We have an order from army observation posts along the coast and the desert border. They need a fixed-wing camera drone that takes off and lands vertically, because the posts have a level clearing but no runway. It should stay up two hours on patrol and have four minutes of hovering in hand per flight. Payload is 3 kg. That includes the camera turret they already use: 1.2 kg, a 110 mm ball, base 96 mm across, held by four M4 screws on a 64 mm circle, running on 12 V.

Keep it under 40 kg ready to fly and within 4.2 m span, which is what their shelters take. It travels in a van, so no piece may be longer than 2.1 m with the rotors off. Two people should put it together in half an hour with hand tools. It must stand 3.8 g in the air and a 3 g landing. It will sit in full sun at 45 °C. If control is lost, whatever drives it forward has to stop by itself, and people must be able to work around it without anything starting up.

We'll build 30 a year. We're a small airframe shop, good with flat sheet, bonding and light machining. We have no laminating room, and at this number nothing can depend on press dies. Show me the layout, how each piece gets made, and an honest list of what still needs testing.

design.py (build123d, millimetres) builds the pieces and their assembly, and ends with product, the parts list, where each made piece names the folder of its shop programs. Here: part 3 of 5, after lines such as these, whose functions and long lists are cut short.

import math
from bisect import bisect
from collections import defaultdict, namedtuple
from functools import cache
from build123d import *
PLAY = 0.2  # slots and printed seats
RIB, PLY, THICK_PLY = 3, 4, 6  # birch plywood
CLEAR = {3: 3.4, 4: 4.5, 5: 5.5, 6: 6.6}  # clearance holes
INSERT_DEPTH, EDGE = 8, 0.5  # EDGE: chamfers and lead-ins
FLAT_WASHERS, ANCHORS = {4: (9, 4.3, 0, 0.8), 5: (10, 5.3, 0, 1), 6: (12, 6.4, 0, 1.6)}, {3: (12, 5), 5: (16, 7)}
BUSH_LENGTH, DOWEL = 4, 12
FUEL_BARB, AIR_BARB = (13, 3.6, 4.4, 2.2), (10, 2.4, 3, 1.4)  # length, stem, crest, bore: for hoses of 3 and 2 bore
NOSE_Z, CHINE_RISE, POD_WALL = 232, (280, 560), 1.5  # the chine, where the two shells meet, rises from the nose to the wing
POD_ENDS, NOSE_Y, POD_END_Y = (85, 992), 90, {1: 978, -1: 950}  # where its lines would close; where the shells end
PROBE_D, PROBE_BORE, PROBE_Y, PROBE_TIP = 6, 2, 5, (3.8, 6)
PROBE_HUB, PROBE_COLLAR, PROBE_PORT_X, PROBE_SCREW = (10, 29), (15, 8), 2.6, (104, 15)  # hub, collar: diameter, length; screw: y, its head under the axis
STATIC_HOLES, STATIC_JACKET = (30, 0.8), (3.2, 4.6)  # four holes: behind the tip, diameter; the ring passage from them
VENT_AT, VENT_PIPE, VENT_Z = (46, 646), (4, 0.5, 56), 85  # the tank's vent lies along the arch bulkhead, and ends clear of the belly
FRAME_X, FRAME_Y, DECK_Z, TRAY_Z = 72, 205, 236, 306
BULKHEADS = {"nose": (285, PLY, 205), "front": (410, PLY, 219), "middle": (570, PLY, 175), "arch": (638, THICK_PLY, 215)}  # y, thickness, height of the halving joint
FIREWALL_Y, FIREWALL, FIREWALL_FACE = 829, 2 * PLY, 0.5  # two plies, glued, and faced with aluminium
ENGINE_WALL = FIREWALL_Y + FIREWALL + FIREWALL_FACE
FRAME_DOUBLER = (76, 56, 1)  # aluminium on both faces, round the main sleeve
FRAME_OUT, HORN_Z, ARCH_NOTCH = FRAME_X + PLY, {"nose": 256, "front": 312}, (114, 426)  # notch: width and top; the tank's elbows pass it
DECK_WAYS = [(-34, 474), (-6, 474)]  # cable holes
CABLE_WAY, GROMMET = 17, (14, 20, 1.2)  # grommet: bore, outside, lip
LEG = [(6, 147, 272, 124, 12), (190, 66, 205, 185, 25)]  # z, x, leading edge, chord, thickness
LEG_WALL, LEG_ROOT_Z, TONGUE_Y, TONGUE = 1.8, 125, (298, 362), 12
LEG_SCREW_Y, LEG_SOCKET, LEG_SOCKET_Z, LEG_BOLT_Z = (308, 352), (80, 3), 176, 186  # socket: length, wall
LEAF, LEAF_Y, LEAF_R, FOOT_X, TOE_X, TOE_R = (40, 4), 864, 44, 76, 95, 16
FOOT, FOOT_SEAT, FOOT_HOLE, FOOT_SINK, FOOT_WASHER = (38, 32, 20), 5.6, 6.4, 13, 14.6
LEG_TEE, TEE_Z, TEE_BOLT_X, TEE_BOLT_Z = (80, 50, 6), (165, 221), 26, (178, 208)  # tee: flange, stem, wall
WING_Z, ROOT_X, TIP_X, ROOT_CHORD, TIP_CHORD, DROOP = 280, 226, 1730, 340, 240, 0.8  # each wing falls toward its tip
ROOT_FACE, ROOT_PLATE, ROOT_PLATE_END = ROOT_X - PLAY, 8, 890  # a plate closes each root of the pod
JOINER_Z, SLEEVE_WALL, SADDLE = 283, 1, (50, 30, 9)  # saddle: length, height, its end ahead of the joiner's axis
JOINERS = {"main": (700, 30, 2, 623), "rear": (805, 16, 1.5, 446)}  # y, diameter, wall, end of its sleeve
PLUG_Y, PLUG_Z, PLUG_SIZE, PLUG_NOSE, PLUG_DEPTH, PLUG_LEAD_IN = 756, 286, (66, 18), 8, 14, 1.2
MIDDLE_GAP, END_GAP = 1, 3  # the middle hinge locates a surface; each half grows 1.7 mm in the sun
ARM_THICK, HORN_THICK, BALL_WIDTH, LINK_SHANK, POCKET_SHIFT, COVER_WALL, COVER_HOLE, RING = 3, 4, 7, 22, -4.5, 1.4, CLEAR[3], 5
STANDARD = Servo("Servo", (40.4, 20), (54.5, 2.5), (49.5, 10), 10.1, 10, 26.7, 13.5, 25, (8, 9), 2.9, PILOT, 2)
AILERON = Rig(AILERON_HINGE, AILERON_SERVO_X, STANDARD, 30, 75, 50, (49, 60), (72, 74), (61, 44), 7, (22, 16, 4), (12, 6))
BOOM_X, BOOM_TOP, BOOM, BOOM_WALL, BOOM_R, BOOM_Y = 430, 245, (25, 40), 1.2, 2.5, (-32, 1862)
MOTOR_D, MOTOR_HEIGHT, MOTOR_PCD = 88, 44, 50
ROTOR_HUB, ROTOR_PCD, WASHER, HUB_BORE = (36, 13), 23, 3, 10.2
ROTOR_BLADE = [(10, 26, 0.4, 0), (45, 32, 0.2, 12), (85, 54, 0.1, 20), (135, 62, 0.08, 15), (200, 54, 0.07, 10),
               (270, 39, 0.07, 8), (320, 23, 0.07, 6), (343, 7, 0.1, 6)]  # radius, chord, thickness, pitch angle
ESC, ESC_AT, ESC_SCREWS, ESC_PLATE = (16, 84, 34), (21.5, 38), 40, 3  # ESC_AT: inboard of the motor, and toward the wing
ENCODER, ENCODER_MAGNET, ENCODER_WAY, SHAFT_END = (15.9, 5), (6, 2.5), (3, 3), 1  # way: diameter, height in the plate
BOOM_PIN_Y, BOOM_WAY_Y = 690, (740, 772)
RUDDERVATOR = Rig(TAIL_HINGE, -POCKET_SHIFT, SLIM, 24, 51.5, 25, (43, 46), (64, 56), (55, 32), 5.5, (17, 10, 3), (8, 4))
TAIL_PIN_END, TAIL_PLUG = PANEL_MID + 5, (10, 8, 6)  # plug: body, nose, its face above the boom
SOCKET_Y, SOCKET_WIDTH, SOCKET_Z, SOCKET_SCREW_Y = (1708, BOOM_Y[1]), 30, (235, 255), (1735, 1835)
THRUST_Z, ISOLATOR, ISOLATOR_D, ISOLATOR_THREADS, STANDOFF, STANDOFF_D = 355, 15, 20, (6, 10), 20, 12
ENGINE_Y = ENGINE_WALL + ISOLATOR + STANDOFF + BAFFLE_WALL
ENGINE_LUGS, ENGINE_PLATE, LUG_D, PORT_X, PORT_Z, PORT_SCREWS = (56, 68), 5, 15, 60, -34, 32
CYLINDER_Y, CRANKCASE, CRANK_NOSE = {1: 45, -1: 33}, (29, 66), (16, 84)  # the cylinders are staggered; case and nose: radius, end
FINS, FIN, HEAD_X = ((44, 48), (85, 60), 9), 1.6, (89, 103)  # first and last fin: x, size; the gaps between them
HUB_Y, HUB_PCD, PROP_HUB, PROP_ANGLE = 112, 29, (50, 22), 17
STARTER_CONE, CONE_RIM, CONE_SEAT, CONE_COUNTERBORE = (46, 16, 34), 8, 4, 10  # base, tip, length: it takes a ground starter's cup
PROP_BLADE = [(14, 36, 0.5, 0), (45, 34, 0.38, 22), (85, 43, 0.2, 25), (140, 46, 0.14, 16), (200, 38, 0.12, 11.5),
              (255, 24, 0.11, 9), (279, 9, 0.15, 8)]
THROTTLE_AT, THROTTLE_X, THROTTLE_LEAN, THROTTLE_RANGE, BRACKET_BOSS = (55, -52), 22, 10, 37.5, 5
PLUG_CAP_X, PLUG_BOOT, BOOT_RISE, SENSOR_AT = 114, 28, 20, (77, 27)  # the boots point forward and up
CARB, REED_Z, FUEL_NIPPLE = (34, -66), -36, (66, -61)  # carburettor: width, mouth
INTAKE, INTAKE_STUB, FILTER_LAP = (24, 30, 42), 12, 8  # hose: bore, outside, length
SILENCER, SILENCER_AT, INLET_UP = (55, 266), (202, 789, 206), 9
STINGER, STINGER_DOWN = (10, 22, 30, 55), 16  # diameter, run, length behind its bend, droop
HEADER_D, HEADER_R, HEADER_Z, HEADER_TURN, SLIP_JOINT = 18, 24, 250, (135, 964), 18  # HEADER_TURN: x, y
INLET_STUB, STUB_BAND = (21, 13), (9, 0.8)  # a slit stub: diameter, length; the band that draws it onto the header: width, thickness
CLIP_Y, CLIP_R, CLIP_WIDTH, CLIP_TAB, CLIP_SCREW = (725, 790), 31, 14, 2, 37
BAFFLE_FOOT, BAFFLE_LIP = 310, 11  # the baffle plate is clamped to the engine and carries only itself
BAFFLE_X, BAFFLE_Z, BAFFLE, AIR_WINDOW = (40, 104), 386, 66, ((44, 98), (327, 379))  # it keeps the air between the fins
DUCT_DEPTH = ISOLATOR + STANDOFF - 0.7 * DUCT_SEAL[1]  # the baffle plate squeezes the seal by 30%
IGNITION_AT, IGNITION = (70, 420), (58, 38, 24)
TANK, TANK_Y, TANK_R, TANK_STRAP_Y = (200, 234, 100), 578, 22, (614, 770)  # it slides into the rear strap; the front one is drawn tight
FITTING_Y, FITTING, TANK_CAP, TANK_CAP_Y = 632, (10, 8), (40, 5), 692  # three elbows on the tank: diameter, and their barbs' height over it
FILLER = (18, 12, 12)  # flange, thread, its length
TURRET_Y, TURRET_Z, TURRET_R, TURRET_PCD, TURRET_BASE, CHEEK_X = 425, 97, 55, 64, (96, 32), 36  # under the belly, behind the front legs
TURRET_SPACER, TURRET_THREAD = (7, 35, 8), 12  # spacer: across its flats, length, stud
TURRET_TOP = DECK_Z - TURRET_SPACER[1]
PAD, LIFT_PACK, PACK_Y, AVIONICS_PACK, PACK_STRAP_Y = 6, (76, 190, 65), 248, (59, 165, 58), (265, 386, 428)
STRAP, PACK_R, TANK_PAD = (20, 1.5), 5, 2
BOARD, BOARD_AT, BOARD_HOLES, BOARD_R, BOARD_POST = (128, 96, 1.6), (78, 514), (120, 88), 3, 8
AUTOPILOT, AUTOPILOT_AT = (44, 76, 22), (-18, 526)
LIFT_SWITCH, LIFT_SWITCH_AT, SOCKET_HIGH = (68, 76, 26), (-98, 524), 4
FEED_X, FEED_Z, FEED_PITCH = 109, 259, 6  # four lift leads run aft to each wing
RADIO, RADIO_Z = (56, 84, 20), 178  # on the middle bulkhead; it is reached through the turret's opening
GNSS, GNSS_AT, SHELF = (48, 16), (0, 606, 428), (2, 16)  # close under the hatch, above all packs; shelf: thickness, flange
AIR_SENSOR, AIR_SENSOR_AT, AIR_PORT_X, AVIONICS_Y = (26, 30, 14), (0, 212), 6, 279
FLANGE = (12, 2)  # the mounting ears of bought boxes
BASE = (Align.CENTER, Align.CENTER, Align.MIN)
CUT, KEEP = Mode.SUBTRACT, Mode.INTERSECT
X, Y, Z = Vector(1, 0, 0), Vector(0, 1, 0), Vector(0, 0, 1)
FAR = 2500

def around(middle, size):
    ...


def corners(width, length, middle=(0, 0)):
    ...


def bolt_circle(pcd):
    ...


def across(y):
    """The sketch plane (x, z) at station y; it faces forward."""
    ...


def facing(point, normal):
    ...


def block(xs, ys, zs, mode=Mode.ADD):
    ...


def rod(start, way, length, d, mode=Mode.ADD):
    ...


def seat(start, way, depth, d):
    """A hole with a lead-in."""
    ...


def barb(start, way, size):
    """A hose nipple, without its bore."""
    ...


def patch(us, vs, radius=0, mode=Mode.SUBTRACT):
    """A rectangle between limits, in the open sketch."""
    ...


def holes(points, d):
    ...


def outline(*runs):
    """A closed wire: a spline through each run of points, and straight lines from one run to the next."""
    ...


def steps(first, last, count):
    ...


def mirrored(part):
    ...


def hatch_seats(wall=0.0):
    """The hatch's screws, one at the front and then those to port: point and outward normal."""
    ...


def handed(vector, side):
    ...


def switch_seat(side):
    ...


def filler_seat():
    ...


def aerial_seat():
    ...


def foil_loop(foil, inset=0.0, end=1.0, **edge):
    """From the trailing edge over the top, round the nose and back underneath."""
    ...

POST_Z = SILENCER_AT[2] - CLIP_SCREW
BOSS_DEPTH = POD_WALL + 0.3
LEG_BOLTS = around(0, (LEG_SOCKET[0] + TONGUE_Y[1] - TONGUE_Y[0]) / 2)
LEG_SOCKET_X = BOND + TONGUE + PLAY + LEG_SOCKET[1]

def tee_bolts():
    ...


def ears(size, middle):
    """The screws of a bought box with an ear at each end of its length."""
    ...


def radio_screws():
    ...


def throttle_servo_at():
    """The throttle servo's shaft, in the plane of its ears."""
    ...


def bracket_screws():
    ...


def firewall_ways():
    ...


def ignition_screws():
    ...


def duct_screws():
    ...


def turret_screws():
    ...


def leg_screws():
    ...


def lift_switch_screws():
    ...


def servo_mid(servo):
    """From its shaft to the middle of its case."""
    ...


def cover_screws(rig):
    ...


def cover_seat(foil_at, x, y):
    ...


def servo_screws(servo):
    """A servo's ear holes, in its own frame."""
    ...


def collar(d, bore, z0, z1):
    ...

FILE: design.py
def make_turret_spacer():
    flats, length, stud = TURRET_SPACER
    with BuildPart() as spacer:
        with BuildSketch():
            RegularPolygon(flats / 2, 6, major_radius=False)
        extrude(amount=length)
        rod((0, 0, 0), -Z, stud, 4)
        rod((0, 0, length), -Z, TURRET_THREAD, 4, CUT)
    return spacer.part


def make_ball_link():
    with BuildPart() as link:
        Cylinder(4.5, 4)
        rod((3, 0, 0), X, 6, 4)
        rod((8, 0, 0), X, LINK_SHANK - 8, 5.5)
        Sphere(3.05, mode=CUT)
        rod((LINK_SHANK, 0, 0), -X, 11, 3, CUT)
    return link.part


def make_link_ball():
    with BuildPart() as ball:
        Sphere(3)
        Cylinder(2.2, BALL_WIDTH)
        Cylinder(1.55, BALL_WIDTH, mode=CUT)
    return ball.part


# ---------------------------------------------------------------- Bought units
def make_servo_case(servo):
    middle, (length, wide) = -servo_mid(servo), servo.case
    with BuildPart() as case:
        with BuildSketch(Plane.XY.offset(-servo.down)):
            patch(around(middle, length), around(0, wide), 1, Mode.ADD)
        extrude(amount=servo.down + servo.up)
        with BuildSketch():
            patch(around(middle, servo.ears[0]), around(0, wide), 1.6, Mode.ADD)
            holes(servo_screws(servo), servo.screw + 0.5)
        extrude(amount=servo.ears[1])
        for x, d in ((0, 13), (-8, 10)):
            rod((x, 0, servo.up), Z, 1.6, min(d, wide - 1))
        rod((0, 0, 0), Z, servo.seat, 6, CUT)
    return case.part


def make_servo_arm(servo):
    with BuildPart() as arm:
        rod((0, 0, 0.1), Z, servo.seat, 5.9)  # the 25-tooth output spline
        rod((0, 0, servo.up + 1.8), Z, servo.seat - servo.up, 10)
        with BuildSketch(Plane.XY.offset(servo.seat)):
            Circle(5)
            Polygon((0, -5), (servo.arm, -3.5), (servo.arm, 3.5), (0, 5), align=None)
            with Locations((servo.arm, 0)):
                Circle(3.5)
            holes([(servo.arm, 0)], 3)
        extrude(amount=ARM_THICK)
        rod((0, 0, servo.seat + ARM_THICK), Z, 1.6, 5.5)
    return arm.part


def make_motor_base():
    with BuildPart() as base:
        Cylinder(MOTOR_D / 2 - 1, 7, align=BASE)
        chamfer(base.edges().group_by(Axis.Z)[0], 2)
        Cylinder(15, 32, align=BASE)
        for x, y in bolt_circle(MOTOR_PCD):
            rod((x, y, 0), Z, 9, 9)
            rod((x, y, 0), Z, 9, 4, CUT)
        with PolarLocations(29, 4):
            Cylinder(9, 7, align=BASE, mode=CUT)
        rod((0, 0, 0), Z, 32, 15.1, CUT)
        rod((0, 0, 0), Z, 3, 20, CUT)
    return base.part


def make_motor_windings():
    with BuildPart() as windings:
        with BuildSketch(Plane.XY.offset(10)):
            Circle(MOTOR_D / 2 - 4)
            Circle(15, mode=CUT)
            with PolarLocations(MOTOR_D / 2 - 8, 18):
                Rectangle(18, 2, mode=CUT)
        extrude(amount=22)
    return windings.part


def make_motor_bell():
    r, top = MOTOR_D / 2, MOTOR_HEIGHT
    with BuildPart() as bell:
        with BuildSketch(Plane.XZ):
            Polygon((0, SHAFT_END), (9, SHAFT_END), (9, 2.8), (7.5, 2.8), (7.5, 32.2), (18, 32.2), (18, top - 6), (r - 3.5, top - 8), (r - 3.5, 8), (r, 8),
                    (r, top - 5), (r - 3, top - 3), (18, top - 2), (18, top), (5, top), (5, top + ROTOR_HUB[1] + WASHER), (0, top + ROTOR_HUB[1] + WASHER), align=None)
        revolve(axis=Axis.Z)
        with Locations((0, 0, top - 10)):
            with PolarLocations(29, 6):
                Cylinder(9, 10, align=BASE, mode=CUT)
        for x, y in bolt_circle(ROTOR_PCD):
            rod((x, y, top), -Z, 10, 4, CUT)
    return bell.part


def propeller(rows, hub, pcd, screw, hand):
    """Two blades along x on a hub that stands on z = 0; hand 1 pushes along +z when it turns anticlockwise."""
    sections = []
    for radius, chord, thickness, pitch in rows:
        c, s = math.cos(math.radians(pitch)), math.sin(math.radians(pitch))
        points = foil_loop((-0.42 * chord, 0, chord, thickness, 0.03 * bool(pitch)), edge=0.4)[::2]
        sections.append(outline([(radius, hand * (-u * c - h * s), hub[1] / 2 - u * s + h * c) for u, h in points]))
    blade = Solid.make_loft(sections)
    with BuildPart() as rotor:
        Cylinder(hub[0] / 2, hub[1], align=BASE)
        with PolarLocations(0, 2):
            add(blade)
        for z, way in ((0, -Z), (hub[1], Z)):
            rod((0, 0, z), way, 5, hub[0] + 1, CUT)
        rod((0, 0, 0), Z, hub[1], 10.05, CUT)
        for x, y in bolt_circle(pcd):
            rod((x, y, 0), Z, hub[1], screw + 0.2, CUT)
    return rotor.part


def make_clockwise_rotor():
    return propeller(ROTOR_BLADE, ROTOR_HUB, ROTOR_PCD, 4, -1)


def make_anticlockwise_rotor():
    return propeller(ROTOR_BLADE, ROTOR_HUB, ROTOR_PCD, 4, 1)


def make_propeller():
    return propeller(PROP_BLADE, PROP_HUB, HUB_PCD, 5, -1)


def make_speed_controller():
    with BuildPart() as controller:
        Box(*ESC)
        fillet(controller.edges().filter_by(Axis.Y), 2)
        for z in steps(-10, 10, 4):
            block((-ESC[0], 2 - ESC[0] / 2), around(0, ESC[1] - 14), around(z, 2), CUT)
        for y in around(0, ESC_SCREWS):
            rod((0, y, -ESC[2] / 2), Z, 6, 3, CUT)
    return controller.part


def port_screws(side):
    return [(side * PORT_X, y) for y in around(CYLINDER_Y[side], PORT_SCREWS)]


def plug_boot(side):
    """Where a plug cap's boot starts, and its way."""
    return Vector(side * PLUG_CAP_X, CYLINDER_Y[side], 0), (-Y).rotate(Axis.X, -BOOT_RISE)

def engine_cylinder():
    """The port cylinder, about its own axis, with head, plug and cap."""
    (first, small), (last, large), gaps = FINS
    with BuildPart() as cylinder:
        rod((20, 0, 0), X, HEAD_X[0] - 18, 42)
        with BuildSketch(Plane.YZ.offset(26)):  # its foot, held by four screws
            RectangleRounded(50, 50, 6)
        extrude(amount=6)
        for y, z in corners(38, 38):
            rod((32, y, z), X, 4, 7)
        for y in around(0, 36):  # transfer passages
            rod((32, y, 0), X, PORT_X - 32, 16)
        for x, size in zip(steps(first, last, gaps), steps(small, large, gaps)):
            with BuildSketch(Plane.YZ.offset(x)):
                RectangleRounded(size, size, size / 3)
            extrude(amount=FIN)
        with BuildPart(mode=Mode.PRIVATE) as head:
            with BuildSketch(Plane.YZ.offset(HEAD_X[0])):
                RectangleRounded(large, large, large / 3)
            extrude(amount=HEAD_X[1] - HEAD_X[0])
            fillet(head.edges().group_by(Axis.X)[-1], 9)
            for z in steps(-21, 21, 7):  # its fins lie along the air's way
                block((HEAD_X[0] + 3, FAR), around(0, 2 * large), around(z, 4), CUT)
        add(head.part)
        block(around(PORT_X, 22), around(0, PORT_SCREWS + 10), (PORT_Z, -16))
        rod((PORT_X, 0, PORT_Z), Z, 14, 16, CUT)
        for y in around(0, PORT_SCREWS):
            rod((PORT_X, y, PORT_Z), Z, 10, 4, CUT)
        rod((HEAD_X[0], 0, 0), X, PLUG_CAP_X - HEAD_X[0], 18)  # the shielded cap on an M10 x 1 spark plug
        with Locations((PLUG_CAP_X, 0, 0)):
            Sphere(9.2)
        rod((PLUG_CAP_X, 0, 0), plug_boot(1)[1], PLUG_BOOT - 8, 13)
        rod((PLUG_CAP_X, 0, 0), plug_boot(1)[1], PLUG_BOOT, 9)
    return cylinder.part


def make_engine():
    """Opposed twin, about the middle of its mounting face; the crank points aft, and the carburettor hangs under the case."""
    (case, case_end), (nose, nose_end), (wide, mouth), throat = CRANKCASE, CRANK_NOSE, CARB, THROTTLE_AT[0]
    cylinder = engine_cylinder()
    with BuildPart() as engine:
        with BuildSketch():
            Polygon((0, 0), (case - 3, 0), (case - 3, 10), (case, 13), (case, case_end), (nose + 3, case_end + 6), (nose, nose_end), (0, nose_end), align=None)
        revolve(axis=Axis.Y)
        rod((0, sum(CYLINDER_Y.values()) / 2 - 4, 0), Y, 8, 2 * case + 5)  # the joint of the case's halves
        for plane in (Plane.XY, Plane.ZY):  # ribs up the nose
            with BuildSketch(plane):
                Polygon((case - 1, case_end - 1), (nose - 1, nose_end - 1), (1 - nose, nose_end - 1), (1 - case, case_end - 1), align=None)
            extrude(amount=1.5, both=True)
        with BuildSketch(across(0)):  # four mounting arms
            for lug in corners(*ENGINE_LUGS):
                SlotCenterPoint((lug[0] / 2, lug[1] / 2), lug, LUG_D)
            holes(corners(*ENGINE_LUGS), CLEAR[5])
        extrude(amount=-ENGINE_PLATE)
        add(Pos(0, CYLINDER_Y[1], 0) * cylinder)
        add(Pos(0, CYLINDER_Y[-1], 0) * mirrored(cylinder))
        with BuildSketch(Plane.XY.offset(REED_Z)):  # reed block
            patch(around(0, wide + 6), (throat - wide, throat + wide / 2), 5, Mode.ADD)
        extrude(amount=-REED_Z - case / 2)
        for x in around(0, wide - 6):
            rod((x, throat - wide + 6, REED_Z), -Z, 4, 7)
        with BuildSketch(Plane.XY.offset(mouth)):  # diaphragm carburettor, with its pump's cover and two needles
            patch(around(0, wide), around(throat, wide), 4, Mode.ADD)
        extrude(amount=REED_Z - mouth)
        rod((0, throat - wide / 2, THROTTLE_AT[1]), -Y, 4, 24)
        for x in around(0, 10):
            rod((x, throat + wide / 2, THROTTLE_AT[1]), Y, 8, 4)
        rod((0, throat, mouth), -Z, INTAKE_STUB, INTAKE[0])
        rod((0, throat, mouth - INTAKE_STUB), Z, INTAKE_STUB + 8, 16, CUT)
        rod((-wide / 2, *FUEL_NIPPLE), -X, 8, 4)
        block(around(0, 12), around(SENSOR_AT[0], 12), (nose - 2, SENSOR_AT[1]))  # Hall sensor
        rod((-wide, *THROTTLE_AT), X, 2 * wide, 5.1, CUT)
        rod((0, 40, 0), Y, HUB_Y, 15.1, CUT)
        rod((0, 36, 0), Y, 24, 40, CUT)
    return engine.part


def make_crank():
    """With its waisted hub."""
    start, end = CRANK_NOSE[1] + PLAY, HUB_Y + PROP_HUB[1] + 12
    with BuildPart() as crank:
        with BuildSketch():
            with BuildLine():
                Polyline((21, HUB_Y - 5), (21, HUB_Y), (5, HUB_Y), (5, end), (0, end), (0, 40), (19, 40), (19, 59.8), (7.5, 59.8), (7.5, start), (16, start))
                ThreePointArc((16, start), (17, HUB_Y - 16), (21, HUB_Y - 5))
            make_face()
        revolve(axis=Axis.Y)
        for x, z in bolt_circle(HUB_PCD):
            rod((x, HUB_Y, z), -Y, 11, 5, CUT)
    return crank.part


def make_throttle_lever():
    """On its shaft, which lies along z; the lever points along x."""
    with BuildPart() as lever:
        rod((0, 0, -THROTTLE_X), Z, 2 * THROTTLE_X, 5)
        rod((0, 0, -THROTTLE_X), Z, THROTTLE_X - CARB[0] / 2 - 0.2, 8)
        rod((0, 0, THROTTLE_X), -Z, THROTTLE_X - CARB[0] / 2 - 0.2, 8)
        with BuildSketch(Plane.XY.offset(THROTTLE_X)):
            SlotCenterPoint((STANDARD.arm / 2, 0), (STANDARD.arm, 0), 8)
            holes([(STANDARD.arm, 0)], 3)
        extrude(amount=ARM_THICK)
    return lever.part


def make_intake_hose():
    """Straight, with a clip at the carburettor's end."""
    bore, d, length = INTAKE
    with BuildPart() as hose:
        add(collar(d, bore, 0, length))
        add(collar(d + 2, bore, 2, 9))
    return hose.part


def make_air_filter():
    with BuildPart() as cone:
        with BuildSketch(Plane.XZ):
            Polygon((INTAKE[1] / 2, 0), (18, 0), (18, 8), (24, 8), (24, 13), (17, 52), (17, 56), (0, 56), (0, 52), (11, 52), (INTAKE[1] / 2, 12), align=None)
        revolve(axis=Axis.Z)
        with Locations((0, 0, 14)):
            with PolarLocations(22, 16):
                Box(12, 2, 37, align=BASE, mode=CUT)
    return cone.part


def silencer_inlet():
    """The port stub's mouth."""
    return Vector(SILENCER_AT) + Vector(0, SILENCER[1] / 2 + INLET_STUB[1], INLET_UP)


def header(side):
    """Down from a cylinder's port, out under the shell's end and forward into the slip joint."""
    port, mouth, (turn_x, turn_y) = Vector(side * PORT_X, ENGINE_Y + CYLINDER_Y[side], THRUST_Z + PORT_Z), silencer_inlet(), HEADER_TURN
    run = [(PORT_X, port.Y, port.Z), (PORT_X, port.Y, HEADER_Z), (turn_x, turn_y, mouth.Z), (mouth.X, turn_y, mouth.Z), mouth - Y * SLIP_JOINT]
    with BuildPart() as pipe:
        with BuildLine() as path:
            FilletPolyline(*(handed(p, side) for p in run), radius=HEADER_R)
        with BuildSketch(Plane(port)):
            Circle(HEADER_D / 2)
            Circle(HEADER_D / 2 - 0.5, mode=CUT)
        sweep(path=path.wire())
        with BuildSketch(Plane(port)):
            RectangleRounded(22, PORT_SCREWS + 10, 5)
            Circle(HEADER_D / 2 - 0.5, mode=CUT)
            holes([(0, y) for y in around(0, PORT_SCREWS)], CLEAR[4])
        extrude(amount=-4)
    return pipe.part


def make_port_header():
    return header(1)


def make_starboard_header():
    return header(-1)


def make_silencer():
    """Along y about its middle. Its rear end has the slit stub that the header slides into, and under that the bent outlet pipe."""
    (d, length), (pipe, run, tail, droop) = SILENCER, STINGER
    start, knee = Vector(0, length / 2 - 9, -STINGER_DOWN), Vector(0, length / 2 + run, -STINGER_DOWN)
    with BuildLine() as path:
        FilletPolyline(start, knee, knee + Y.rotate(Axis.X, -droop) * tail, radius=1.5 * pipe)
    with BuildPart() as silencer:
        rod((0, -length / 2, 0), Y, length, d)
        fillet(silencer.edges().filter_by(GeomType.CIRCLE), 6)
        rod((0, length / 2, INLET_UP), Y, INLET_STUB[1], INLET_STUB[0])
        for size, mode in ((pipe, Mode.ADD), (pipe - 2, CUT)):
            with BuildSketch(Plane(start, z_dir=Y)):
                Circle(size / 2)
            sweep(path=path.wire(), mode=mode)
        rod((0, 4 - length / 2, 0), Y, length - 12, d - 3, CUT)
        seat((0, length / 2 + INLET_STUB[1], INLET_UP), -Y, INLET_STUB[1] + 9, HEADER_D + 0.05)
        block(around(0, 0.8), (length / 2 + 2, length), (INLET_UP, d), CUT)
    return silencer.part


def make_silencer_clip():
    """A lined P-clip about the silencer's axis; its tab lies on the shield."""
    with BuildPart() as clip:
        with BuildSketch(Plane.YZ):
            Circle(CLIP_R)
            patch((-CLIP_R, CLIP_TAB - CLIP_R), (0, CLIP_SCREW), mode=Mode.ADD)
            Circle(SILENCER[0] / 2, mode=CUT)
        extrude(amount=CLIP_WIDTH / 2, both=True)
        rod((0, -CLIP_R, CLIP_SCREW), Y, CLIP_TAB, CLIP_WIDTH)
        rod((0, -CLIP_R, CLIP_SCREW), Y, CLIP_TAB, CLEAR[4], CUT)
    return clip.part


def make_header_clamp():
    """A band along x about its middle, with the housing of its screw toward y."""
    (wide, thick), d = STUB_BAND, INLET_STUB[0]
    with BuildPart() as band:
        rod((-wide / 2, 0, 0), X, wide, d + 2 * thick)
        block(around(0, wide), (0, d / 2 + 7), around(0, 14))
        rod((0, d / 2 + 3.5, 7), Z, 4, 6)
        rod((-wide / 2, 0, 0), X, wide, d, CUT)
    return band.part


def make_fuel_coupling():
    """The shell's outer face is z = 0."""
    flange, d, depth = FILLER
    with BuildPart() as coupling:
        rod((0, 0, 0), Z, 3, flange)
        chamfer(coupling.edges().group_by(Axis.Z)[-1], 1)
        rod((0, 0, 0), -Z, depth, d)
        barb((0, 0, -depth), -Z, FUEL_BARB)
        rod((0, 0, -2), -Z, depth + FUEL_BARB[0], FUEL_BARB[3], CUT)  # behind its valve
        rod((0, 0, 3), -Z, 2, 7, CUT)
    return coupling.part


TANK_Z = TRAY_Z + PLY + TANK_PAD
BARB_Z = TANK_Z + TANK[2] + FITTING[1]
TANK_FITTINGS = {"feed": -32, "vent": VENT_AT[0], "fill": -48}  # x; all three barbs point aft


def make_tank():
    """Sealed: it is filled through a hose from the coupling outside. It draws forward through the arch and lifts out of the hatch."""
    with BuildPart() as room:
        Box(*(size - 4 for size in TANK))
        fillet(room.edges(), TANK_R - 2)
    middle = Vector(0, TANK_Y + TANK[1] / 2, TANK_Z + TANK[2] / 2)
    with BuildPart() as tank:
        with Locations(middle):
            Box(*TANK)
        fillet(tank.edges(), TANK_R)
        rod((0, TANK_CAP_Y, TANK_Z + TANK[2]), Z, TANK_CAP[1], TANK_CAP[0])
        for x in TANK_FITTINGS.values():
            rod((x, FITTING_Y, TANK_Z + TANK[2]), Z, FITTING[1] + 4, FITTING[0])
            barb((x, FITTING_Y + FITTING[0] / 2 - 0.5, BARB_Z), Y, FUEL_BARB)
        with Locations(middle):
            add(room.part, mode=CUT)
        for x in TANK_FITTINGS.values():
            rod((x, FITTING_Y, BARB_Z + 2), -Z, FITTING[1] + 6, 4, CUT)
            rod((x, FITTING_Y, BARB_Z), Y, FITTING[0] + FUEL_BARB[0], FUEL_BARB[3], CUT)
    return tank.part


def strap(shoulders, radius, buckle_on_top=True):
    """A webbing strap drawn tight round a load and the plate under it; shoulders are the load's corners on one side, from the plate up."""
    wide, thick = STRAP
    half, centres = shoulders[0][0], [(x - radius, z - radius) for x, z in ((shoulders[0][0], -FAR), *shoulders)]
    with BuildSketch(Plane.XZ) as load:
        Polygon(*centres, *((-x, z) for x, z in centres[::-1]), align=None)
        offset(amount=radius)
        patch((-FAR, FAR), (-2 * FAR, -PLY))
    with BuildPart() as webbing:
        extrude(offset(load.sketch, thick, mode=Mode.PRIVATE), amount=wide / 2, both=True)
        extrude(load.sketch, amount=wide, both=True, mode=CUT)
        top = shoulders[-1][1] + thick
        xs, zs = (around(0, 18), (top, top + 4)) if buckle_on_top else ((half + thick, half + thick + 4), (26, 44))
        block(xs, around(0, wide + 4), zs)  # cam buckle
    return webbing.part


PACK_TOP = PAD + LIFT_PACK[2]


def make_pack_strap():
    return strap([(LIFT_PACK[0], PACK_TOP)], PACK_R)


def make_stack_strap():
    return strap([(LIFT_PACK[0], PACK_TOP), (AVIONICS_PACK[0] / 2, PACK_TOP + AVIONICS_PACK[2])], PACK_R)


def make_tank_strap():
    return strap([(TANK[0] / 2, TANK_PAD + TANK[2])], TANK_R, False)


def make_pack(size):
    with BuildPart() as pack:
        Box(*size, align=BASE)
        fillet(pack.edges().filter_by(Axis.Y), PACK_R)
    return pack.part


def unit_box(size, sockets, eared=True):
    """A bought box on z = 0, its ears along x; sockets are the bodies of its keyed plugs, as (centre, size)."""
    with BuildPart() as unit:
        with BuildSketch():
            RectangleRounded(*size[:2], 3)
        extrude(amount=size[2])
        chamfer(unit.edges().group_by(Axis.Z)[-1], 1)
        if eared:
            with BuildSketch():
                RectangleRounded(size[0] + 2 * FLANGE[0], 16, 5)
                holes([(x, 0) for x in ears(size[0], 0)], CLEAR[3])
            extrude(amount=FLANGE[1])
        for centre, body in sockets:
            with Locations(centre):
                Box(*body)
    return unit.part


def make_lift_switch():
    top, outputs = LIFT_SWITCH[2], (FEED_PITCH / 2 - FEED_X - LIFT_SWITCH_AT[0], LIFT_SWITCH[1] / 2, FEED_Z - DECK_Z - PLY)
    return unit_box(LIFT_SWITCH, [*(((x, -16, top), (12, 12, 2 * SOCKET_HIGH)) for x in (-16, 16)), *(((x, 18, top), (10, 5, 2 * SOCKET_HIGH)) for x in (0, 20)),
                                  (outputs, (8 * FEED_PITCH, SOCKET_HIGH, 9))])


def make_autopilot():
    return unit_box(AUTOPILOT, [((0, y, AUTOPILOT[2]), (26, 6, 2 * SOCKET_HIGH)) for y in (-12, 6, 24)], False)


def make_radio():
    return unit_box((RADIO[1], RADIO[0], RADIO[2]), [((0, y, RADIO[2]), (RADIO[1] - 10, 2, 6)) for y in steps(-20, 20, 5)])


def make_ignition():
    return unit_box(IGNITION, [])


def make_air_sensor():
    with BuildPart() as sensor:
        add(unit_box(AIR_SENSOR, [], False))
        for x in (AIR_PORT_X, -AIR_PORT_X):
            port = Vector(x, -AIR_SENSOR[1] / 2, AIR_SENSOR[2] / 2)
            barb(port, -Y, AIR_BARB)
            rod(port + Y * 3, -Y, AIR_BARB[0] + 3, AIR_BARB[3], CUT)
    return sensor.part


def make_probe():
    """A pitot-static probe, along y from its tip: the port barb gives total pressure, the starboard one static."""
    (tip, taper), (collar, cone), (hub, depth) = PROBE_TIP, PROBE_COLLAR, PROBE_HUB
    shoulder, key = NOSE_Y - PROBE_Y, PROBE_SCREW[0] - PROBE_Y
    end = shoulder + depth
    with BuildPart() as probe:
        with BuildSketch():
            Polygon((0, 0), (tip / 2, 0), (PROBE_D / 2, taper), (PROBE_D / 2, shoulder - cone), (collar / 2, shoulder - 1), (collar / 2, shoulder),
                    (hub / 2, shoulder), (hub / 2, end - EDGE), (hub / 2 - EDGE, end), (0, end), align=None)
            patch([d / 2 for d in STATIC_JACKET], (STATIC_HOLES[0] - 2, shoulder + 6))
        revolve(axis=Axis.Y)
        for way in (X, -X, Z, -Z):
            rod(Y * STATIC_HOLES[0] + way * sum(STATIC_JACKET) / 4, way, PROBE_D, STATIC_HOLES[1], CUT)
        for x, start in ((PROBE_PORT_X, end - 7), (-PROBE_PORT_X, shoulder + 4)):
            barb((x, end, 0), Y, AIR_BARB)
            rod((x, start, 0), Y, depth + AIR_BARB[0], AIR_BARB[3], CUT)
        rod((0, 0, 0), Y, end - 5, PROBE_BORE, CUT)
        block((0, PROBE_PORT_X), around(end - 6, 1), around(0, 1), CUT)
        rod((0, key, -PROBE_BORE + 0.4), -Z, hub, 3.1, CUT)  # the keeper screw's tip enters here
    return probe.part


def make_satellite_receiver():
    with BuildPart() as receiver:
        Cylinder(GNSS[0] / 2, GNSS[1], align=BASE)
        fillet(receiver.edges().group_by(Axis.Z)[-1], 4)
    return receiver.part


def make_aerial():
    """A stub aerial on an SMA bulkhead socket; the panel's outer face is z = 0."""
    with BuildPart() as aerial:
        rod((0, 0, 0.1), Z, 12, 10)
        rod((0, 0, 12), Z, 48, 7)
        fillet(aerial.edges().group_by(Axis.Z)[-1], 3)
        rod((0, 0, 1), -Z, 11, 6.35)
    return aerial.part


def make_safety_switch():
    """Toggle switch, M6 bush; the panel's inner face is z = 0."""
    with BuildPart() as switch:
        block(around(0, 13.2), around(0, 12.2), (-10, -1.5))
        rod((0, 0, -1.5), Z, 1.5, 8)
        rod((0, 0, 0), Z, 7.5, 6)
        rod((0, 0, 7), (0.14, 0, 1), 10, 2.6)
        for x, y in corners(9.4, 4.8):
            block(around(x, 0.8), around(y, 2), (-14, -10))
    return switch.part


def connector(depth):
    with BuildPart() as body:
        with BuildSketch():
            RectangleRounded(*PLUG_SIZE, 2)
        extrude(amount=-depth)
    return body.part


def plug_face(play):
    """The keyed, D-shaped nose of the wing connector."""
    with BuildSketch() as face:
        Trapezoid(PLUG_SIZE[0] - 6 + play, PLUG_SIZE[1] - 6 + play, 78)
    return face.sketch


@cache
def make_wing_plug():
    with BuildPart() as plug:
        add(connector(PLUG_DEPTH))
        extrude(plug_face(0), amount=PLUG_NOSE, dir=Z)
        chamfer(plug.edges().group_by(Axis.Z)[-1], PLUG_LEAD_IN)
    return plug.part


def make_pylon_plug():
    """The same plug with potted leads, which leave by two spigots into the boom."""
    with BuildPart() as plug:
        add(make_wing_plug())
        for y in BOOM_WAY_Y:
            rod((y - PLUG_Y, 0, -PLUG_DEPTH), -Z, BOOM_WALL + GROMMET[2], CABLE_WAY - PLAY)
    return plug.part


def make_wing_socket():
    with BuildPart() as socket:
        add(connector(PLUG_DEPTH))
        extrude(plug_face(PLAY), amount=PLUG_NOSE, dir=-Z, mode=CUT)
        chamfer(socket.faces().sort_by(Axis.Z)[-1].inner_wires()[0].edges(), PLUG_LEAD_IN)
    return socket.part


def tail_key(play):
    with BuildSketch() as key:
        Circle((TAIL_PLUG[1] + play) / 2)
        patch((-FAR, FAR), (TAIL_PLUG[1] / 2 - 1 + play / 2, FAR))
    return key.sketch


def make_tail_receptacle():
    """The boom's top is z = 0, for this and for the plug."""
    with BuildPart() as receptacle:
        rod((0, 0, 0), -Z, BOOM_WALL + GROMMET[2], CABLE_WAY - PLAY)
        rod((0, 0, 0), Z, GROMMET[2], GROMMET[1])
        rod((0, 0, 0), Z, TAIL_PLUG[2] - PLAY, TAIL_PLUG[0] + 2)
        extrude(tail_key(PLAY), amount=TAIL_PLUG[2], dir=Z, mode=CUT)
        chamfer(receptacle.faces().sort_by(Axis.Z)[-1].inner_wires()[0].edges(), EDGE)
    return receptacle.part


def make_tail_plug():
    with BuildPart() as plug:
        extrude(Pos(0, 0, 0.5) * tail_key(0), amount=TAIL_PLUG[2], dir=Z)
        chamfer(plug.edges().group_by(Axis.Z)[0], EDGE)
        rod((0, 0, TAIL_PLUG[2]), Z, SOCKET_Z[1] - BOOM_TOP - TAIL_PLUG[2], TAIL_PLUG[0])
    return plug.part


def make_turret_base():
    """The three parts of the turret stand about the middle of its ball."""
    top = TURRET_TOP - TURRET_Z
    with BuildPart() as base:
        rod((0, 0, top), -Z, TURRET_BASE[1], TURRET_BASE[0])
        chamfer(base.edges().group_by(Axis.Z)[0], 2)
        rod((0, 0, top - TURRET_BASE[1]), Z, 20, 30.1, CUT)
        rod((0, 0, top - TURRET_BASE[1] + 12), Z, 8, 40, CUT)
        for x, y in bolt_circle(TURRET_PCD):
            rod((x, y, top), -Z, TURRET_THREAD, 4, CUT)
    return base.part


def make_turret_yoke():
    top = TURRET_TOP - TURRET_Z - TURRET_BASE[1] - 0.2
    with BuildPart() as yoke:
        with BuildSketch(Plane.XZ):
            with BuildLine():
                RadiusArc((0, -TURRET_R), (TURRET_R, 0), -TURRET_R)
                Polyline((TURRET_R, 0), (TURRET_R, top - 24), (TURRET_BASE[0] / 2 - 2, top), (15, top), (15, top + 12.4), (19, top + 12.4),
                         (19, top + 18), (0, top + 18), (0, -TURRET_R))
            make_face()
        revolve(axis=Axis.Z)
        block(around(0, 2 * CHEEK_X + 1), (-FAR, FAR), (-FAR, TURRET_R + 1), CUT)
        rod((-CHEEK_X - 10, 0, 0), X, 2 * CHEEK_X + 20, 14.1, CUT)
    return yoke.part


def make_turret_ball():
    with BuildPart() as ball:
        Sphere(TURRET_R, rotation=(0, 90, 0))
        block(around(0, 2 * CHEEK_X), (-FAR, FAR), (-FAR, FAR), KEEP)
        block((-FAR, FAR), (-FAR, 9 - TURRET_R), (-FAR, FAR), CUT)
        rod((-CHEEK_X - 9.8, 0, 0), X, 2 * CHEEK_X + 19.6, 14)
        for x, d in ((-11, 30), (17, 18)):  # day and thermal windows
            rod((x, 9 - TURRET_R, 0), Y, 3, d, CUT)
    return ball.part


# ---------------------------------------------------------------- Placing, joining and order
PLACES, BODIES = defaultdict(list), defaultdict(list, airframe=[])
JOINS, JOINTS, LOOPS, DRIVES, CABLES, SCREWS, PARKED = [], [], [], [], [], {}, {}
SCREW_KINDS = {"ISO4762": "Cap screw", "ISO7380": "Button screw", "ISO10642": "Countersunk screw", "TAPPING": "Tapping screw"}
SIDES, PUSHRODS = {1: "Port", -1: "Starboard"}, {AILERON.rod: "Pushrod", RUDDERVATOR.rod: "Short pushrod"}


class Station:
    """A frame to place things in; side -1 mirrors it across x."""

    def __init__(self, place=Location(), side=1):
        self.place, self.side = place, side

    def point(self, p):
        return (self.place * Pos(handed(p, self.side))).position

    def way(self, v):
        return self.point(v) - self.point((0, 0, 0))

    def at(self, p, z=Z, x=None):
        return Plane(self.point(p), x_dir=x and self.way(x), z_dir=self.way(z)).location


PLANE = Station()


def put(piece, place=Location(), body=None):
    PLACES[piece].append(place)
    copy = f"{piece}-{len(PLACES[piece])}"
    if body:
        BODIES[body].append(copy)
    return copy


def join(how, first, *others):
    JOINS.extend([first, other, how] for other in others)


def step(copies, way=None, travel=60):
    copies = [copies] if isinstance(copies, str) else list(copies)
    return {"put": copies} if way is None else {"put": copies, "from": list(Vector(way).normalized()), "travel": travel}


def group(name, members, way, travel=60):
    return [{"group": name, "steps": members}, step("@" + name, way, travel)]


def fasten(screw, points, way, station=PLANE, washer=False, body=None, travel=40):
    """Screws whose heads bear at these points and look along way."""
    kind, size = screw.split()
    name, order = f"{SCREW_KINDS[kind]} {size}", []
    SCREWS[name] = {"bought": screw, "finish": "blackened steel"}
    heads = points
    if washer:
        d = int(size[1])
        order.append(step([put(f"Washer M{d}", station.at(p, way), body) for p in points], station.way(way), travel))
        heads = [Vector(p) + way * FLAT_WASHERS[d][-1] for p in points]
    return [*order, step([put(name, station.at(p, way), body) for p in heads], station.way(way), travel)]


def bolt(screw, points, way, grip, station=PLANE, travel=40, washer=False):
    """Screws right through, with lock nuts behind; the washers lie under the nuts."""
    d, backs = int(screw.split()[1][1]), [Vector(p) - way * grip for p in points]
    order = fasten(screw, points, way, station, travel=travel)
    if washer:
        order.append(step([put(f"Washer M{d}", station.at(p, -way)) for p in backs], station.way(-way), 20))
        backs = [p - way * FLAT_WASHERS[d][-1] for p in backs]
    return [*order, step([put("Lock nut" if d == 3 else f"Lock nut M{d}", station.at(p, -way)) for p in backs], station.way(-way), 16)]


def insets(piece, host, points, way, how, station=PLANE, body=None):
    """Inserts, bushes or anchor nuts that are fixed in their host beforehand."""
    copies = [put(piece, station.at(p, way), body) for p in points]
    join(how, host, *copies)
    return step(copies, station.way(way), 30)


def hinge(name, on, at, axis, swing=None):
    JOINTS.append({"name": name, "type": "hinge", "on": on, "moves": name, "at": list(at), "axis": list(axis), **({"range": list(swing)} if swing else {})})


def drive(joint, fixed, moving, rated, peak, speed):
    DRIVES.append({"joint": joint, "by": [fixed, moving], "rated": rated, "peak": peak, "speed": speed, "brake": False})


def lead(d, colour, *points):
    """A cable along a line of corners, each rounded to a little over three diameters."""
    points = [Vector(p) for p in points]
    ways = [(b - a).normalized() for a, b in zip(points, points[1:])]
    through = [(points[0], ways[0])]
    for corner, before, after in zip(points[1:], ways, ways[1:]):
        run = 3.3 * d * math.tan(math.radians(before.get_angle(after)) / 2)
        through += [(corner - before * run, before), (corner + after * run, after)]
    through.append((points[-1], ways[-1]))
    CABLES.append({"d": d, "finish": f"{colour} rubber", "through": [["airframe", list(p), list(w)] for p, w in through]})


def cores(d, colours, *points):
    """Several cores side by side along one way."""
    points = [Vector(p) for p in points]
    for k, colour in enumerate(colours):
        shift = Vector(0.75, 1, 0.75) * d * (k - (len(colours) - 1) / 2)
        moved = [p + shift for p in points]
        for end, next_to in ((0, 1), (-1, -2)):
            along = (points[end] - points[next_to]).normalized()
            moved[end] -= along * shift.dot(along)
        lead(d, colour, *moved)


def linkage(name, station, arm_tip, horn_tip, out, length=AILERON.rod):
    """A pushrod with a ball link at each end, from a servo's arm to the horn of the body of that name; it lies on their side out."""
    along, rod_body = (horn_tip - arm_tip).normalized(), f"{name} pushrod"
    order = [step(put(PUSHRODS[length], station.at((arm_tip + horn_tip + along * length) / 2, along), rod_body))]
    for tip, way, body in ((arm_tip, along, f"{name} servo"), (horn_tip, -along, name)):
        place = station.at(tip, out, way)
        order += [step(put("Jam nut", station.at(tip + way * LINK_SHANK, way), rod_body), station.way(-way), 30),
                  step([put("Ball link", place, rod_body), put("Link ball", place, body)], station.way(-way), 30)]
    hinge(rod_body, f"{name} servo", station.point(arm_tip), station.way(X))
    LOOPS.append({"between": [rod_body, name], "at": list(station.point(horn_tip)), "axis": list(station.way(X))})
    return order


def control(name, station, pieces, carriers, foil_at, rig, spans, pin_x, swing):
    """A control surface with its pin, servo and linkage. pieces: plain half, driven half, pin, cover; carriers: the ribs and lug that it hangs on."""
    plain, driven = (put(piece, station.place, name) for piece in pieces[:2])
    pivot, servo = rig.hinge, rig.servo
    pin, cover = put(pieces[2], station.at((pin_x, *pivot), Z, X)), put(pieces[3], station.place)
    join("glue", plain, driven)
    halves = []
    for half, (a, b) in zip((plain, driven), spans):
        halves.append([step(half), insets("Hinge bush", half, [(a + BUSH_LENGTH, *pivot)], -X, "glue", station, name),
                       insets("Hinge bush", half, [(b - BUSH_LENGTH, *pivot)], X, "glue", station, name)])
    shaft = Vector(rig.x, pivot[0] - rig.run, pivot[1])
    case, arm = put(f"{servo.name} case", station.at(shaft, X, -Y)), put(f"{servo.name} arm", station.at(shaft, X, -Z), f"{name} servo")
    hinge(name, "airframe", station.point((pin_x, *pivot)), station.way(X), (-swing, swing))
    hinge(f"{name} servo", "airframe", station.point(shaft), station.way(X))
    peak = round(servo.torque * rig.horn / servo.arm, 2)
    drive(name, case, arm, round(peak / 3, 2), peak, 310)
    out = X * (servo.seat + ARM_THICK + BALL_WIDTH / 2)
    arm_tip, horn_tip = shaft + out - Z * servo.arm, Vector(rig.x, *pivot) + out - Z * rig.horn
    lugs = [shaft + Vector(servo.ears[1], -along, up) for along, up in servo_screws(servo)]
    seats = ((spans[0][0] - END_GAP - RIB + 0.1, X), ((spans[0][1] + spans[1][0] - BUSH_LENGTH) / 2, X), (spans[1][1] + END_GAP + RIB - 0.1, -X))
    return [  # the fixed bushes are bonded on a mandrel, which holds them in line
        *(insets("Hinge bush", carrier, [(x, *pivot)], way, "glue", station) for carrier, (x, way) in zip(carriers, seats)),
        *group(name, [*halves[0], *group(f"{name} driven half", halves[1], station.way(X))], Y, 120),
        step(pin, station.way(X), 2 * (spans[1][1] - spans[0][0])),
        *group(f"{name} servo", [step(cover), step([case, arm], station.way(Z)), *fasten(f"TAPPING {servo.screw}x9.5", lugs, X, station)], station.way(-Z)),
        *fasten("TAPPING 2.2x9.5", [(x, y, cover_seat(foil_at, x, y)) for x, y in cover_screws(rig)], -Z, station),
        *group(f"{name} pushrod", linkage(name, station, arm_tip, horn_tip, X, rig.rod), station.way(-Z)),
        *fasten("ISO4762 M3x10", [arm_tip + X * BALL_WIDTH / 2], X, station, body=f"{name} servo"),
        *fasten("ISO4762 M3x16", [horn_tip + X * BALL_WIDTH / 2], X, station, body=name),
        step(put("Lock nut", station.at(horn_tip - X * (BALL_WIDTH / 2 + HORN_THICK), -X), name), station.way(-X), 30)]


DECK_TOP = DECK_Z + PLY
BOARD_Z = DECK_TOP + BOARD_POST
ENGINE_AT = Vector(0, ENGINE_Y, THRUST_Z)


def on_wall(points, lift=0):
    return [(x, ENGINE_WALL + lift, z) for x, z in points]


def build_firewall():
    firewall, doubler, face = put("Firewall"), put("Firewall", Pos(0, PLY, 0)), put("Firewall face")
    join("glue", doubler, firewall, face)
    shaft, lugs = throttle_servo_at(), corners(*ENGINE_LUGS, (0, THRUST_Z))
    case, arm = put("Servo case", PLANE.at(shaft, X, Z)), put("Servo arm", PLANE.at(shaft, X, throttle_arm()), "throttle servo")
    drive("throttle", case, arm, 0.65, 2, 375)
    return firewall, [
        step(firewall), step(doubler, Y), step(face, Y),
        step([put("Firewall grommet", facing(p, Y)) for p in on_wall(firewall_ways())], Y, 20),
        step(put("Leg tee", Pos(0, ENGINE_WALL, 0)), Y),
        *bolt("ISO4762 M6x25", on_wall(tee_bolts(), LEG_TEE[2]), Y, LEG_TEE[2] + FIREWALL_FACE + FIREWALL, washer=True),
        step(put("Ignition", PLANE.at(*on_wall([IGNITION_AT]), Y, X)), Y, 160),
        *fasten("TAPPING 2.9x9.5", on_wall(ignition_screws(), FLANGE[1]), Y),
        *group("throttle servo", [step(put("Throttle bracket")), step([case, arm], Y),
                                  *fasten("TAPPING 2.9x9.5", [shaft + Vector(STANDARD.ears[1], out, up) for up, out in servo_screws(STANDARD)], X)], Y, 160),
        *fasten("TAPPING 2.9x13", on_wall(bracket_screws(), BRACKET_BOSS), Y),
        step([put("Isolator", facing(p, Y)) for p in on_wall(lugs)], Y),
        *fasten("ISO4762 M5x14", [(x, FIREWALL_Y, z) for x, z in lugs], -Y, washer=True),
        step([put("Engine standoff", facing(p, Y)) for p in on_wall(lugs, ISOLATOR)], Y)]


def throttle_arm():
    """The way that the servo's arm and the carburettor's lever point at half throttle."""
    return (-Z).rotate(Axis.X, THROTTLE_LEAN)


def by_way(order, *path):
    """The same steps, by several straight moves."""
    return [{"put": fitted["put"], "path": [list(move) for move in path]} for fitted in order]


def pack_straps():
    return [("Stack strap" if y > AVIONICS_Y else "Pack strap", Pos(0, y, DECK_TOP)) for y in PACK_STRAP_Y]


def build_deck():
    deck = put("Deck", Pos(0, 0, DECK_Z))
    on_deck = lambda points, lift=0: [(x, y, DECK_TOP + lift) for x, y in points]
    posts = corners(*BOARD_HOLES, BOARD_AT)
    pad, autopilot = put("Autopilot pad", Pos(*AUTOPILOT_AT, DECK_TOP)), put("Autopilot", Pos(*AUTOPILOT_AT, DECK_TOP + PAD))
    stuck = [put("Pack pad", Pos(0, 0, DECK_TOP)), put("Air sensor", Pos(*AIR_SENSOR_AT, DECK_TOP)), pad]
    straps = [put(*webbing) for webbing in pack_straps()]  # threaded while the deck is loose; they stay in, and lie open until the packs come
    join("glue", deck, *stuck)
    join("glue", pad, autopilot)
    return deck, [
        step(deck), insets("Anchor nut M3", deck, on_deck(lift_switch_screws(), -PLY), -Z, "glue"),
        step([put("Deck grommet", Pos(p)) for p in on_deck(DECK_WAYS)], Z, 20),
        step([put("Board standoff", Pos(p)) for p in on_deck(posts)], Z),
        *fasten("ISO7380 M3x8", on_deck(posts, -PLY), -Z),
        step(put("Power board", Pos(*BOARD_AT, BOARD_Z)), Z),
        *fasten("ISO7380 M3x5", on_deck(posts, BOARD_POST + BOARD[2]), Z),
        step(put("Lift switch", Pos(*LIFT_SWITCH_AT, DECK_TOP)), Z),
        *fasten("ISO7380 M3x12", on_deck(lift_switch_screws(), FLANGE[1]), Z),
        step(stuck, Z), step(autopilot, Z), {"put": straps, "in_place": "threaded"}]


def build_frame(side):
    """A frame with its doublers and the socket of a front leg."""
    here, middle = Station(side=side), sum(TONGUE_Y) / 2
    frame, socket = put("Frame", Pos(min(side * FRAME_X, side * FRAME_OUT), 0, 0)), put("Leg socket", here.at((FRAME_OUT, middle, 0), Z, X))
    doublers = [put("Frame doubler", Pos(min(side * x, side * (x + FRAME_DOUBLER[2])), 0, 0)) for x in (FRAME_OUT, FRAME_X - FRAME_DOUBLER[2])]
    join("glue", frame, socket, *doublers)
    return frame, [step(frame), step([doublers[0], socket], X * side), step(doublers[1], X * -side),
                   *bolt("ISO7380 M3x25", [(FRAME_OUT + LEG_SOCKET_X, middle + y, LEG_BOLT_Z) for y in LEG_BOLTS], X, LEG_SOCKET_X + PLY, here)]


def build_legs():
    order = []
    for side, name in SIDES.items():
        leg, sole = put(f"{name} leg"), put("Sole", Pos(side * LEG[0][1], 0, 0))
        join("glue", leg, sole)
        seats = [(x, y, DECK_Z) for x, y in leg_screws() if x * side > 0]
        order += [*group(f"{name.lower()} leg", [step(leg), step(sole, -Z), insets("Insert M4", leg, seats, Z, "press")], -Z, 150),
                  *fasten("ISO7380 M4x12", [(x, y, DECK_TOP) for x, y, _ in seats], Z, washer=True)]
    for side, name in SIDES.items():
        toe = Vector(side * FOOT_X, LEAF_Y, FOOT[2])
        order += group(f"{name.lower()} rear leg", [
            step(put("Rear leg", Pos(0, LEAF_Y, 0) * Rot(0, 0, 90 - 90 * side))), step([put("Foot", Pos(toe)), put("Foot washer", Pos(toe))], -Z),
            *bolt("ISO4762 M6x20", [toe - Z * FOOT_SEAT], -Z, FOOT_SEAT + LEAF[1])], Y, 150)
    grip = LEG_TEE[2] + 2 * LEAF[1]
    return [*order, *bolt("ISO4762 M6x25", [(grip / 2, LEAF_Y, z) for z in TEE_BOLT_Z], X, grip)]


def build_back(upper):
    """The upper shell with its switches, the fuel coupling and the hatch's ledge."""
    order = [step(upper)]
    for side in SIDES:
        point, normal = switch_seat(side)
        order += [step(put("Safety switch", facing(point - normal * (POD_WALL + 0.25), normal)), -normal),
                  step(put("Switch nut", facing(point + normal * 0.02, normal)), normal)]
    ledges, (front, *seats) = [put("Hatch lip")], hatch_seats(BOSS_DEPTH)
    for side, name in SIDES.items():
        here, rail = Station(side=side), put(f"{name} hatch rail")
        ledges.append(rail)
        order += group(f"{name.lower()} rail", [step(rail), *(insets("Insert M3", rail, [p], n, "press", here) for p, n in seats)], X * -side, 50)
    order += group("lip", [step(ledges[0]), insets("Insert M3", ledges[0], front[:1], front[1], "press")], -Z, 150)
    seal = put("Hatch seal")
    join("glue", upper, *ledges)
    join("glue", seal, *ledges)
    point, normal = filler_seat()
    return [*order, step(seal, Z, 120), step(put("Fuel coupling", facing(point + normal * 0.03, normal)), normal),
            step(put("Coupling nut", facing(point - normal * (POD_WALL + 0.2), -normal)), -normal)]

def build_pod():
    lower, upper = put("Lower shell"), put("Upper shell")
    frames, frame_steps = zip(*(build_frame(side) for side in SIDES))
    bulkheads = [put(f"{name.title()} bulkhead") for name in BULKHEADS]
    tray, shelf, receiver = put("Tank tray", Pos(0, 0, TRAY_Z)), put("Receiver shelf"), put("Satellite receiver", Pos(GNSS_AT))
    (firewall, firewall_steps), (deck, deck_steps) = build_firewall(), build_deck()
    for frame in frames:
        join("glue", frame, *bulkheads, tray, firewall, deck)
    join("glue", lower, *frames, *bulkheads, firewall)
    join("glue", upper, *bulkheads[1::2], firewall)
    join("glue", shelf, bulkheads[-1], receiver)
    skeleton = [step(bulkheads)]
    for (side, name), members in zip(SIDES.items(), frame_steps):
        skeleton += group(f"{name.lower()} frame", members, -Z, 400)
    skeleton += [step(tray, Y, 320), step(shelf, -Y), step(receiver, Z)]
    dam = BULKHEADS["middle"][0]
    skeleton += [
        insets("Anchor nut M3", bulkheads[2], [(x, dam + PLY, z) for x, z in radio_screws()], Y, "glue"),
        step(put("Radio", PLANE.at((0, dam, RADIO_Z), -Y, X)), -Z, 130),
        *fasten("ISO7380 M3x12", [(x, dam - FLANGE[1], z) for x, z in radio_screws()], -Y),
        *group("firewall", firewall_steps, Y), *group("deck", deck_steps, Z, 250)]
    for side, name in SIDES.items():
        backing = put(f"{name} chine strap")
        join("glue", backing, *bulkheads[:2], lower, upper)
        skeleton.append(step(backing, X * side, 200))

    point, normal = aerial_seat()
    vent = put("Vent pipe", Pos(*VENT_AT, VENT_Z))
    join("glue", vent, bulkheads[-1], lower)
    order = [step(lower), step(put("Aerial", facing(point, normal)), normal),
             step(put("Aerial nut", facing(point - normal * (POD_WALL + 0.1), -normal)), -normal, 150),
             *group("skeleton", skeleton, Z, 400), step(vent, -Z, 80), *build_legs()]

    ball = Pos(0, TURRET_Y, TURRET_Z)
    turret = put("Turret base", ball), put("Turret yoke", ball, "pan"), put("Turret ball", ball, "tilt")
    hinge("pan", "airframe", ball.position, Z)
    hinge("tilt", "pan", ball.position, X, (-20, 90))
    drive("pan", *turret[:2], 0.2, 0.3, 120)
    drive("tilt", *turret[1:], 0.2, 0.3, 120)
    order += [*group("turret", [step(turret), step([put("Turret spacer", Pos(x, y, TURRET_TOP)) for x, y in turret_screws()], Z)], -Z, 200),
              *fasten("ISO7380 M4x12", [(x, y, DECK_TOP) for x, y in turret_screws()], Z, washer=True)]

    for side in SIDES:
        here = Station(side=side)
        posts = [put("Silencer post", here.at((FRAME_OUT, y, POST_Z), X)) for y in CLIP_Y]
        join("glue", lower, *posts)
        order += [step(posts, X * side, 120),
                  *by_way(fasten("ISO4762 M4x16", [(FRAME_X, y, POST_Z) for y in CLIP_Y], -X, here, washer=True), X * -40 * side, Z * 250)]

    pads = [put("Tank pad", Pos(side * (TANK[0] / 2 - TANK_R - 10), TANK_Y + TANK[1] / 2, TRAY_Z + PLY)) for side in SIDES]
    tank, straps = put("Tank"), [put("Tank strap", Pos(0, y, TRAY_Z + PLY)) for y in TANK_STRAP_Y]
    bush, sleeves = put("Nose bush"), [put(f"{name.title()} pod sleeve", Pos(0, y, JOINER_Z)) for name, (y, *_) in JOINERS.items()]
    join("glue", tray, *pads)
    for webbing in straps:
        join("tie", webbing, tank)
    join("glue", bush, lower, upper)
    for frame, (side, name) in zip(frames, SIDES.items()):
        plate, socket = put(f"{name} root plate"), put("Wing socket", PLANE.at((side * ROOT_FACE, PLUG_Y, PLUG_Z), X * side, Y * side))
        join("glue", plate, lower, upper, socket, *sleeves)
        join("glue", frame, *sleeves)
        order += group(f"{name.lower()} root plate", [step(plate), step(socket, X * side)], Z, 250)
    order += [step(sleeves, X, 2 * ROOT_X), step(pads, -Y, 600), step(bush, Z, 150), *build_cooling(), *group("back", build_back(upper), Z, 300)]

    # All that is serviced goes in after the shells are bonded, by the way that it comes out.
    return [*order, step(put("Probe", Pos(0, PROBE_Y, NOSE_Z)), -Y, 150), *fasten("TAPPING 2.9x13", [(0, PROBE_SCREW[0], NOSE_Z - PROBE_SCREW[1])], -Z),
            *by_way([step(tank)], -Y * TANK[1], Z * 250), {"put": straps, "in_place": "threaded"}]


def build_cooling():
    order = []
    for side, name in SIDES.items():
        (x, z), duct = (sum(limits) / 2 for limits in AIR_WINDOW), put(f"{name} duct")
        seal = put("Duct seal", PLANE.at((side * x, ENGINE_WALL + DUCT_DEPTH, z), Y, X))
        join("glue", duct, seal)
        order += group(f"{name.lower()} duct", [step(duct), step(seal, Y)], Y, 160)
    return [*order, *fasten("TAPPING 2.9x9.5", on_wall(duct_screws(), FLANGE[1]), Y), step(put("Baffle plate"), Y, 160)]


def build_exhaust():
    """The headers are screwed on first; each silencer then slides aft onto its own."""
    order = [step([put(f"{name} header") for name in SIDES.values()], -Z, 200),
             *fasten("ISO4762 M4x12", [(x, ENGINE_Y + y, THRUST_Z + PORT_Z - 4) for side in SIDES for x, y in port_screws(side)], -Z, travel=120)]
    x, _, z = SILENCER_AT
    for side, name in SIDES.items():
        here, middle = Station(side=side), Pos(handed(SILENCER_AT, side))
        silencer, clips = put("Silencer", middle), [put("Silencer clip", here.at((x, y, z), -Z, Y * side)) for y in CLIP_Y]
        band = put("Header clamp", here.at(silencer_inlet() - Y * (1 + STUB_BAND[0] / 2), X, Y * side))
        join("clamp", silencer, *clips, band)
        can = group(f"{name.lower()} silencer", [step(silencer), step(clips, -Y, SILENCER[1]), step(band, Y)], -Y)
        order += [step(put(f"{name} heat shield", middle), -Y, 800), can[0], *by_way(can[1:], -Y * (SLIP_JOINT + 1), X * 150 * side),
                  *fasten("ISO7380 M4x12", [(x - CLIP_R + CLIP_TAB, y, POST_Z) for y in CLIP_Y], X, here, travel=80)]
    return order


def build_engine():
    shaft, pivot = throttle_servo_at(), ENGINE_AT + Vector(0, *THROTTLE_AT)
    turning = Station(Pos(ENGINE_AT) * Rot(0, PROP_ANGLE, 0))
    engine, crank = put("Engine", Pos(ENGINE_AT)), put("Crank", turning.place, "propeller")
    lever = put("Throttle lever", PLANE.at(pivot, X, throttle_arm()), "throttle")
    mouth = ENGINE_AT + Vector(0, THROTTLE_AT[0], CARB[1])
    hose, cone = put("Intake hose", facing(mouth, -Z)), put("Air filter", facing(mouth - Z * (INTAKE[2] - FILTER_LAP), -Z))
    join("clamp", hose, engine, cone)
    hinge("propeller", "airframe", ENGINE_AT, Y)
    hinge("throttle", "airframe", pivot, X, (-THROTTLE_RANGE, THROTTLE_RANGE))
    hinge("throttle servo", "airframe", shaft, X)
    drive("propeller", engine, crank, 5.2, 5.6, 45600)
    x = THROTTLE_X + ARM_THICK + BALL_WIDTH / 2
    arm_tip, horn_tip = (Vector(x, p.Y, p.Z) + throttle_arm() * STANDARD.arm for p in (shaft, pivot))
    hub = Y * HUB_Y
    return [
        *by_way([step([engine, crank, lever])], Y * (BAFFLE_LIP + 3), -Z * 260),
        *fasten("ISO4762 M5x14", [(x, ENGINE_Y + ENGINE_PLATE, z) for x, z in corners(*ENGINE_LUGS, (0, THRUST_Z))], Y, travel=150),
        *group("throttle pushrod", linkage("throttle", PLANE, arm_tip, horn_tip, X), -Z, 170),
        *by_way(fasten("ISO4762 M3x10", [arm_tip + X * BALL_WIDTH / 2], X, body="throttle servo"), X * 14, -Z * 160),
        *fasten("ISO4762 M3x10", [horn_tip + X * BALL_WIDTH / 2], X, body="throttle"),
        *build_exhaust(),
        *group("air filter", [step(hose), step(cone, -Z)], -Z, 120),
        step(put("Propeller", turning.at(hub + Y * PROP_HUB[1], -Y, X), "propeller"), Y),  # its cambered side faces forward
        step(put("Propeller washer", turning.at(hub + Y * PROP_HUB[1], Y, X), "propeller"), Y),
        *fasten("ISO4762 M5x35", [hub + Vector(x, PROP_HUB[1] + CONE_SEAT, z) for x, z in bolt_circle(HUB_PCD)], Y, turning, body="propeller")]


RIBS = ["Root rib", "Inner boom rib", "Outer boom rib", "Joiner rib", "Middle rib", "Aileron rib", "Inner nose rib", "Hinge rib", "Outer nose rib", "Tip rib"]
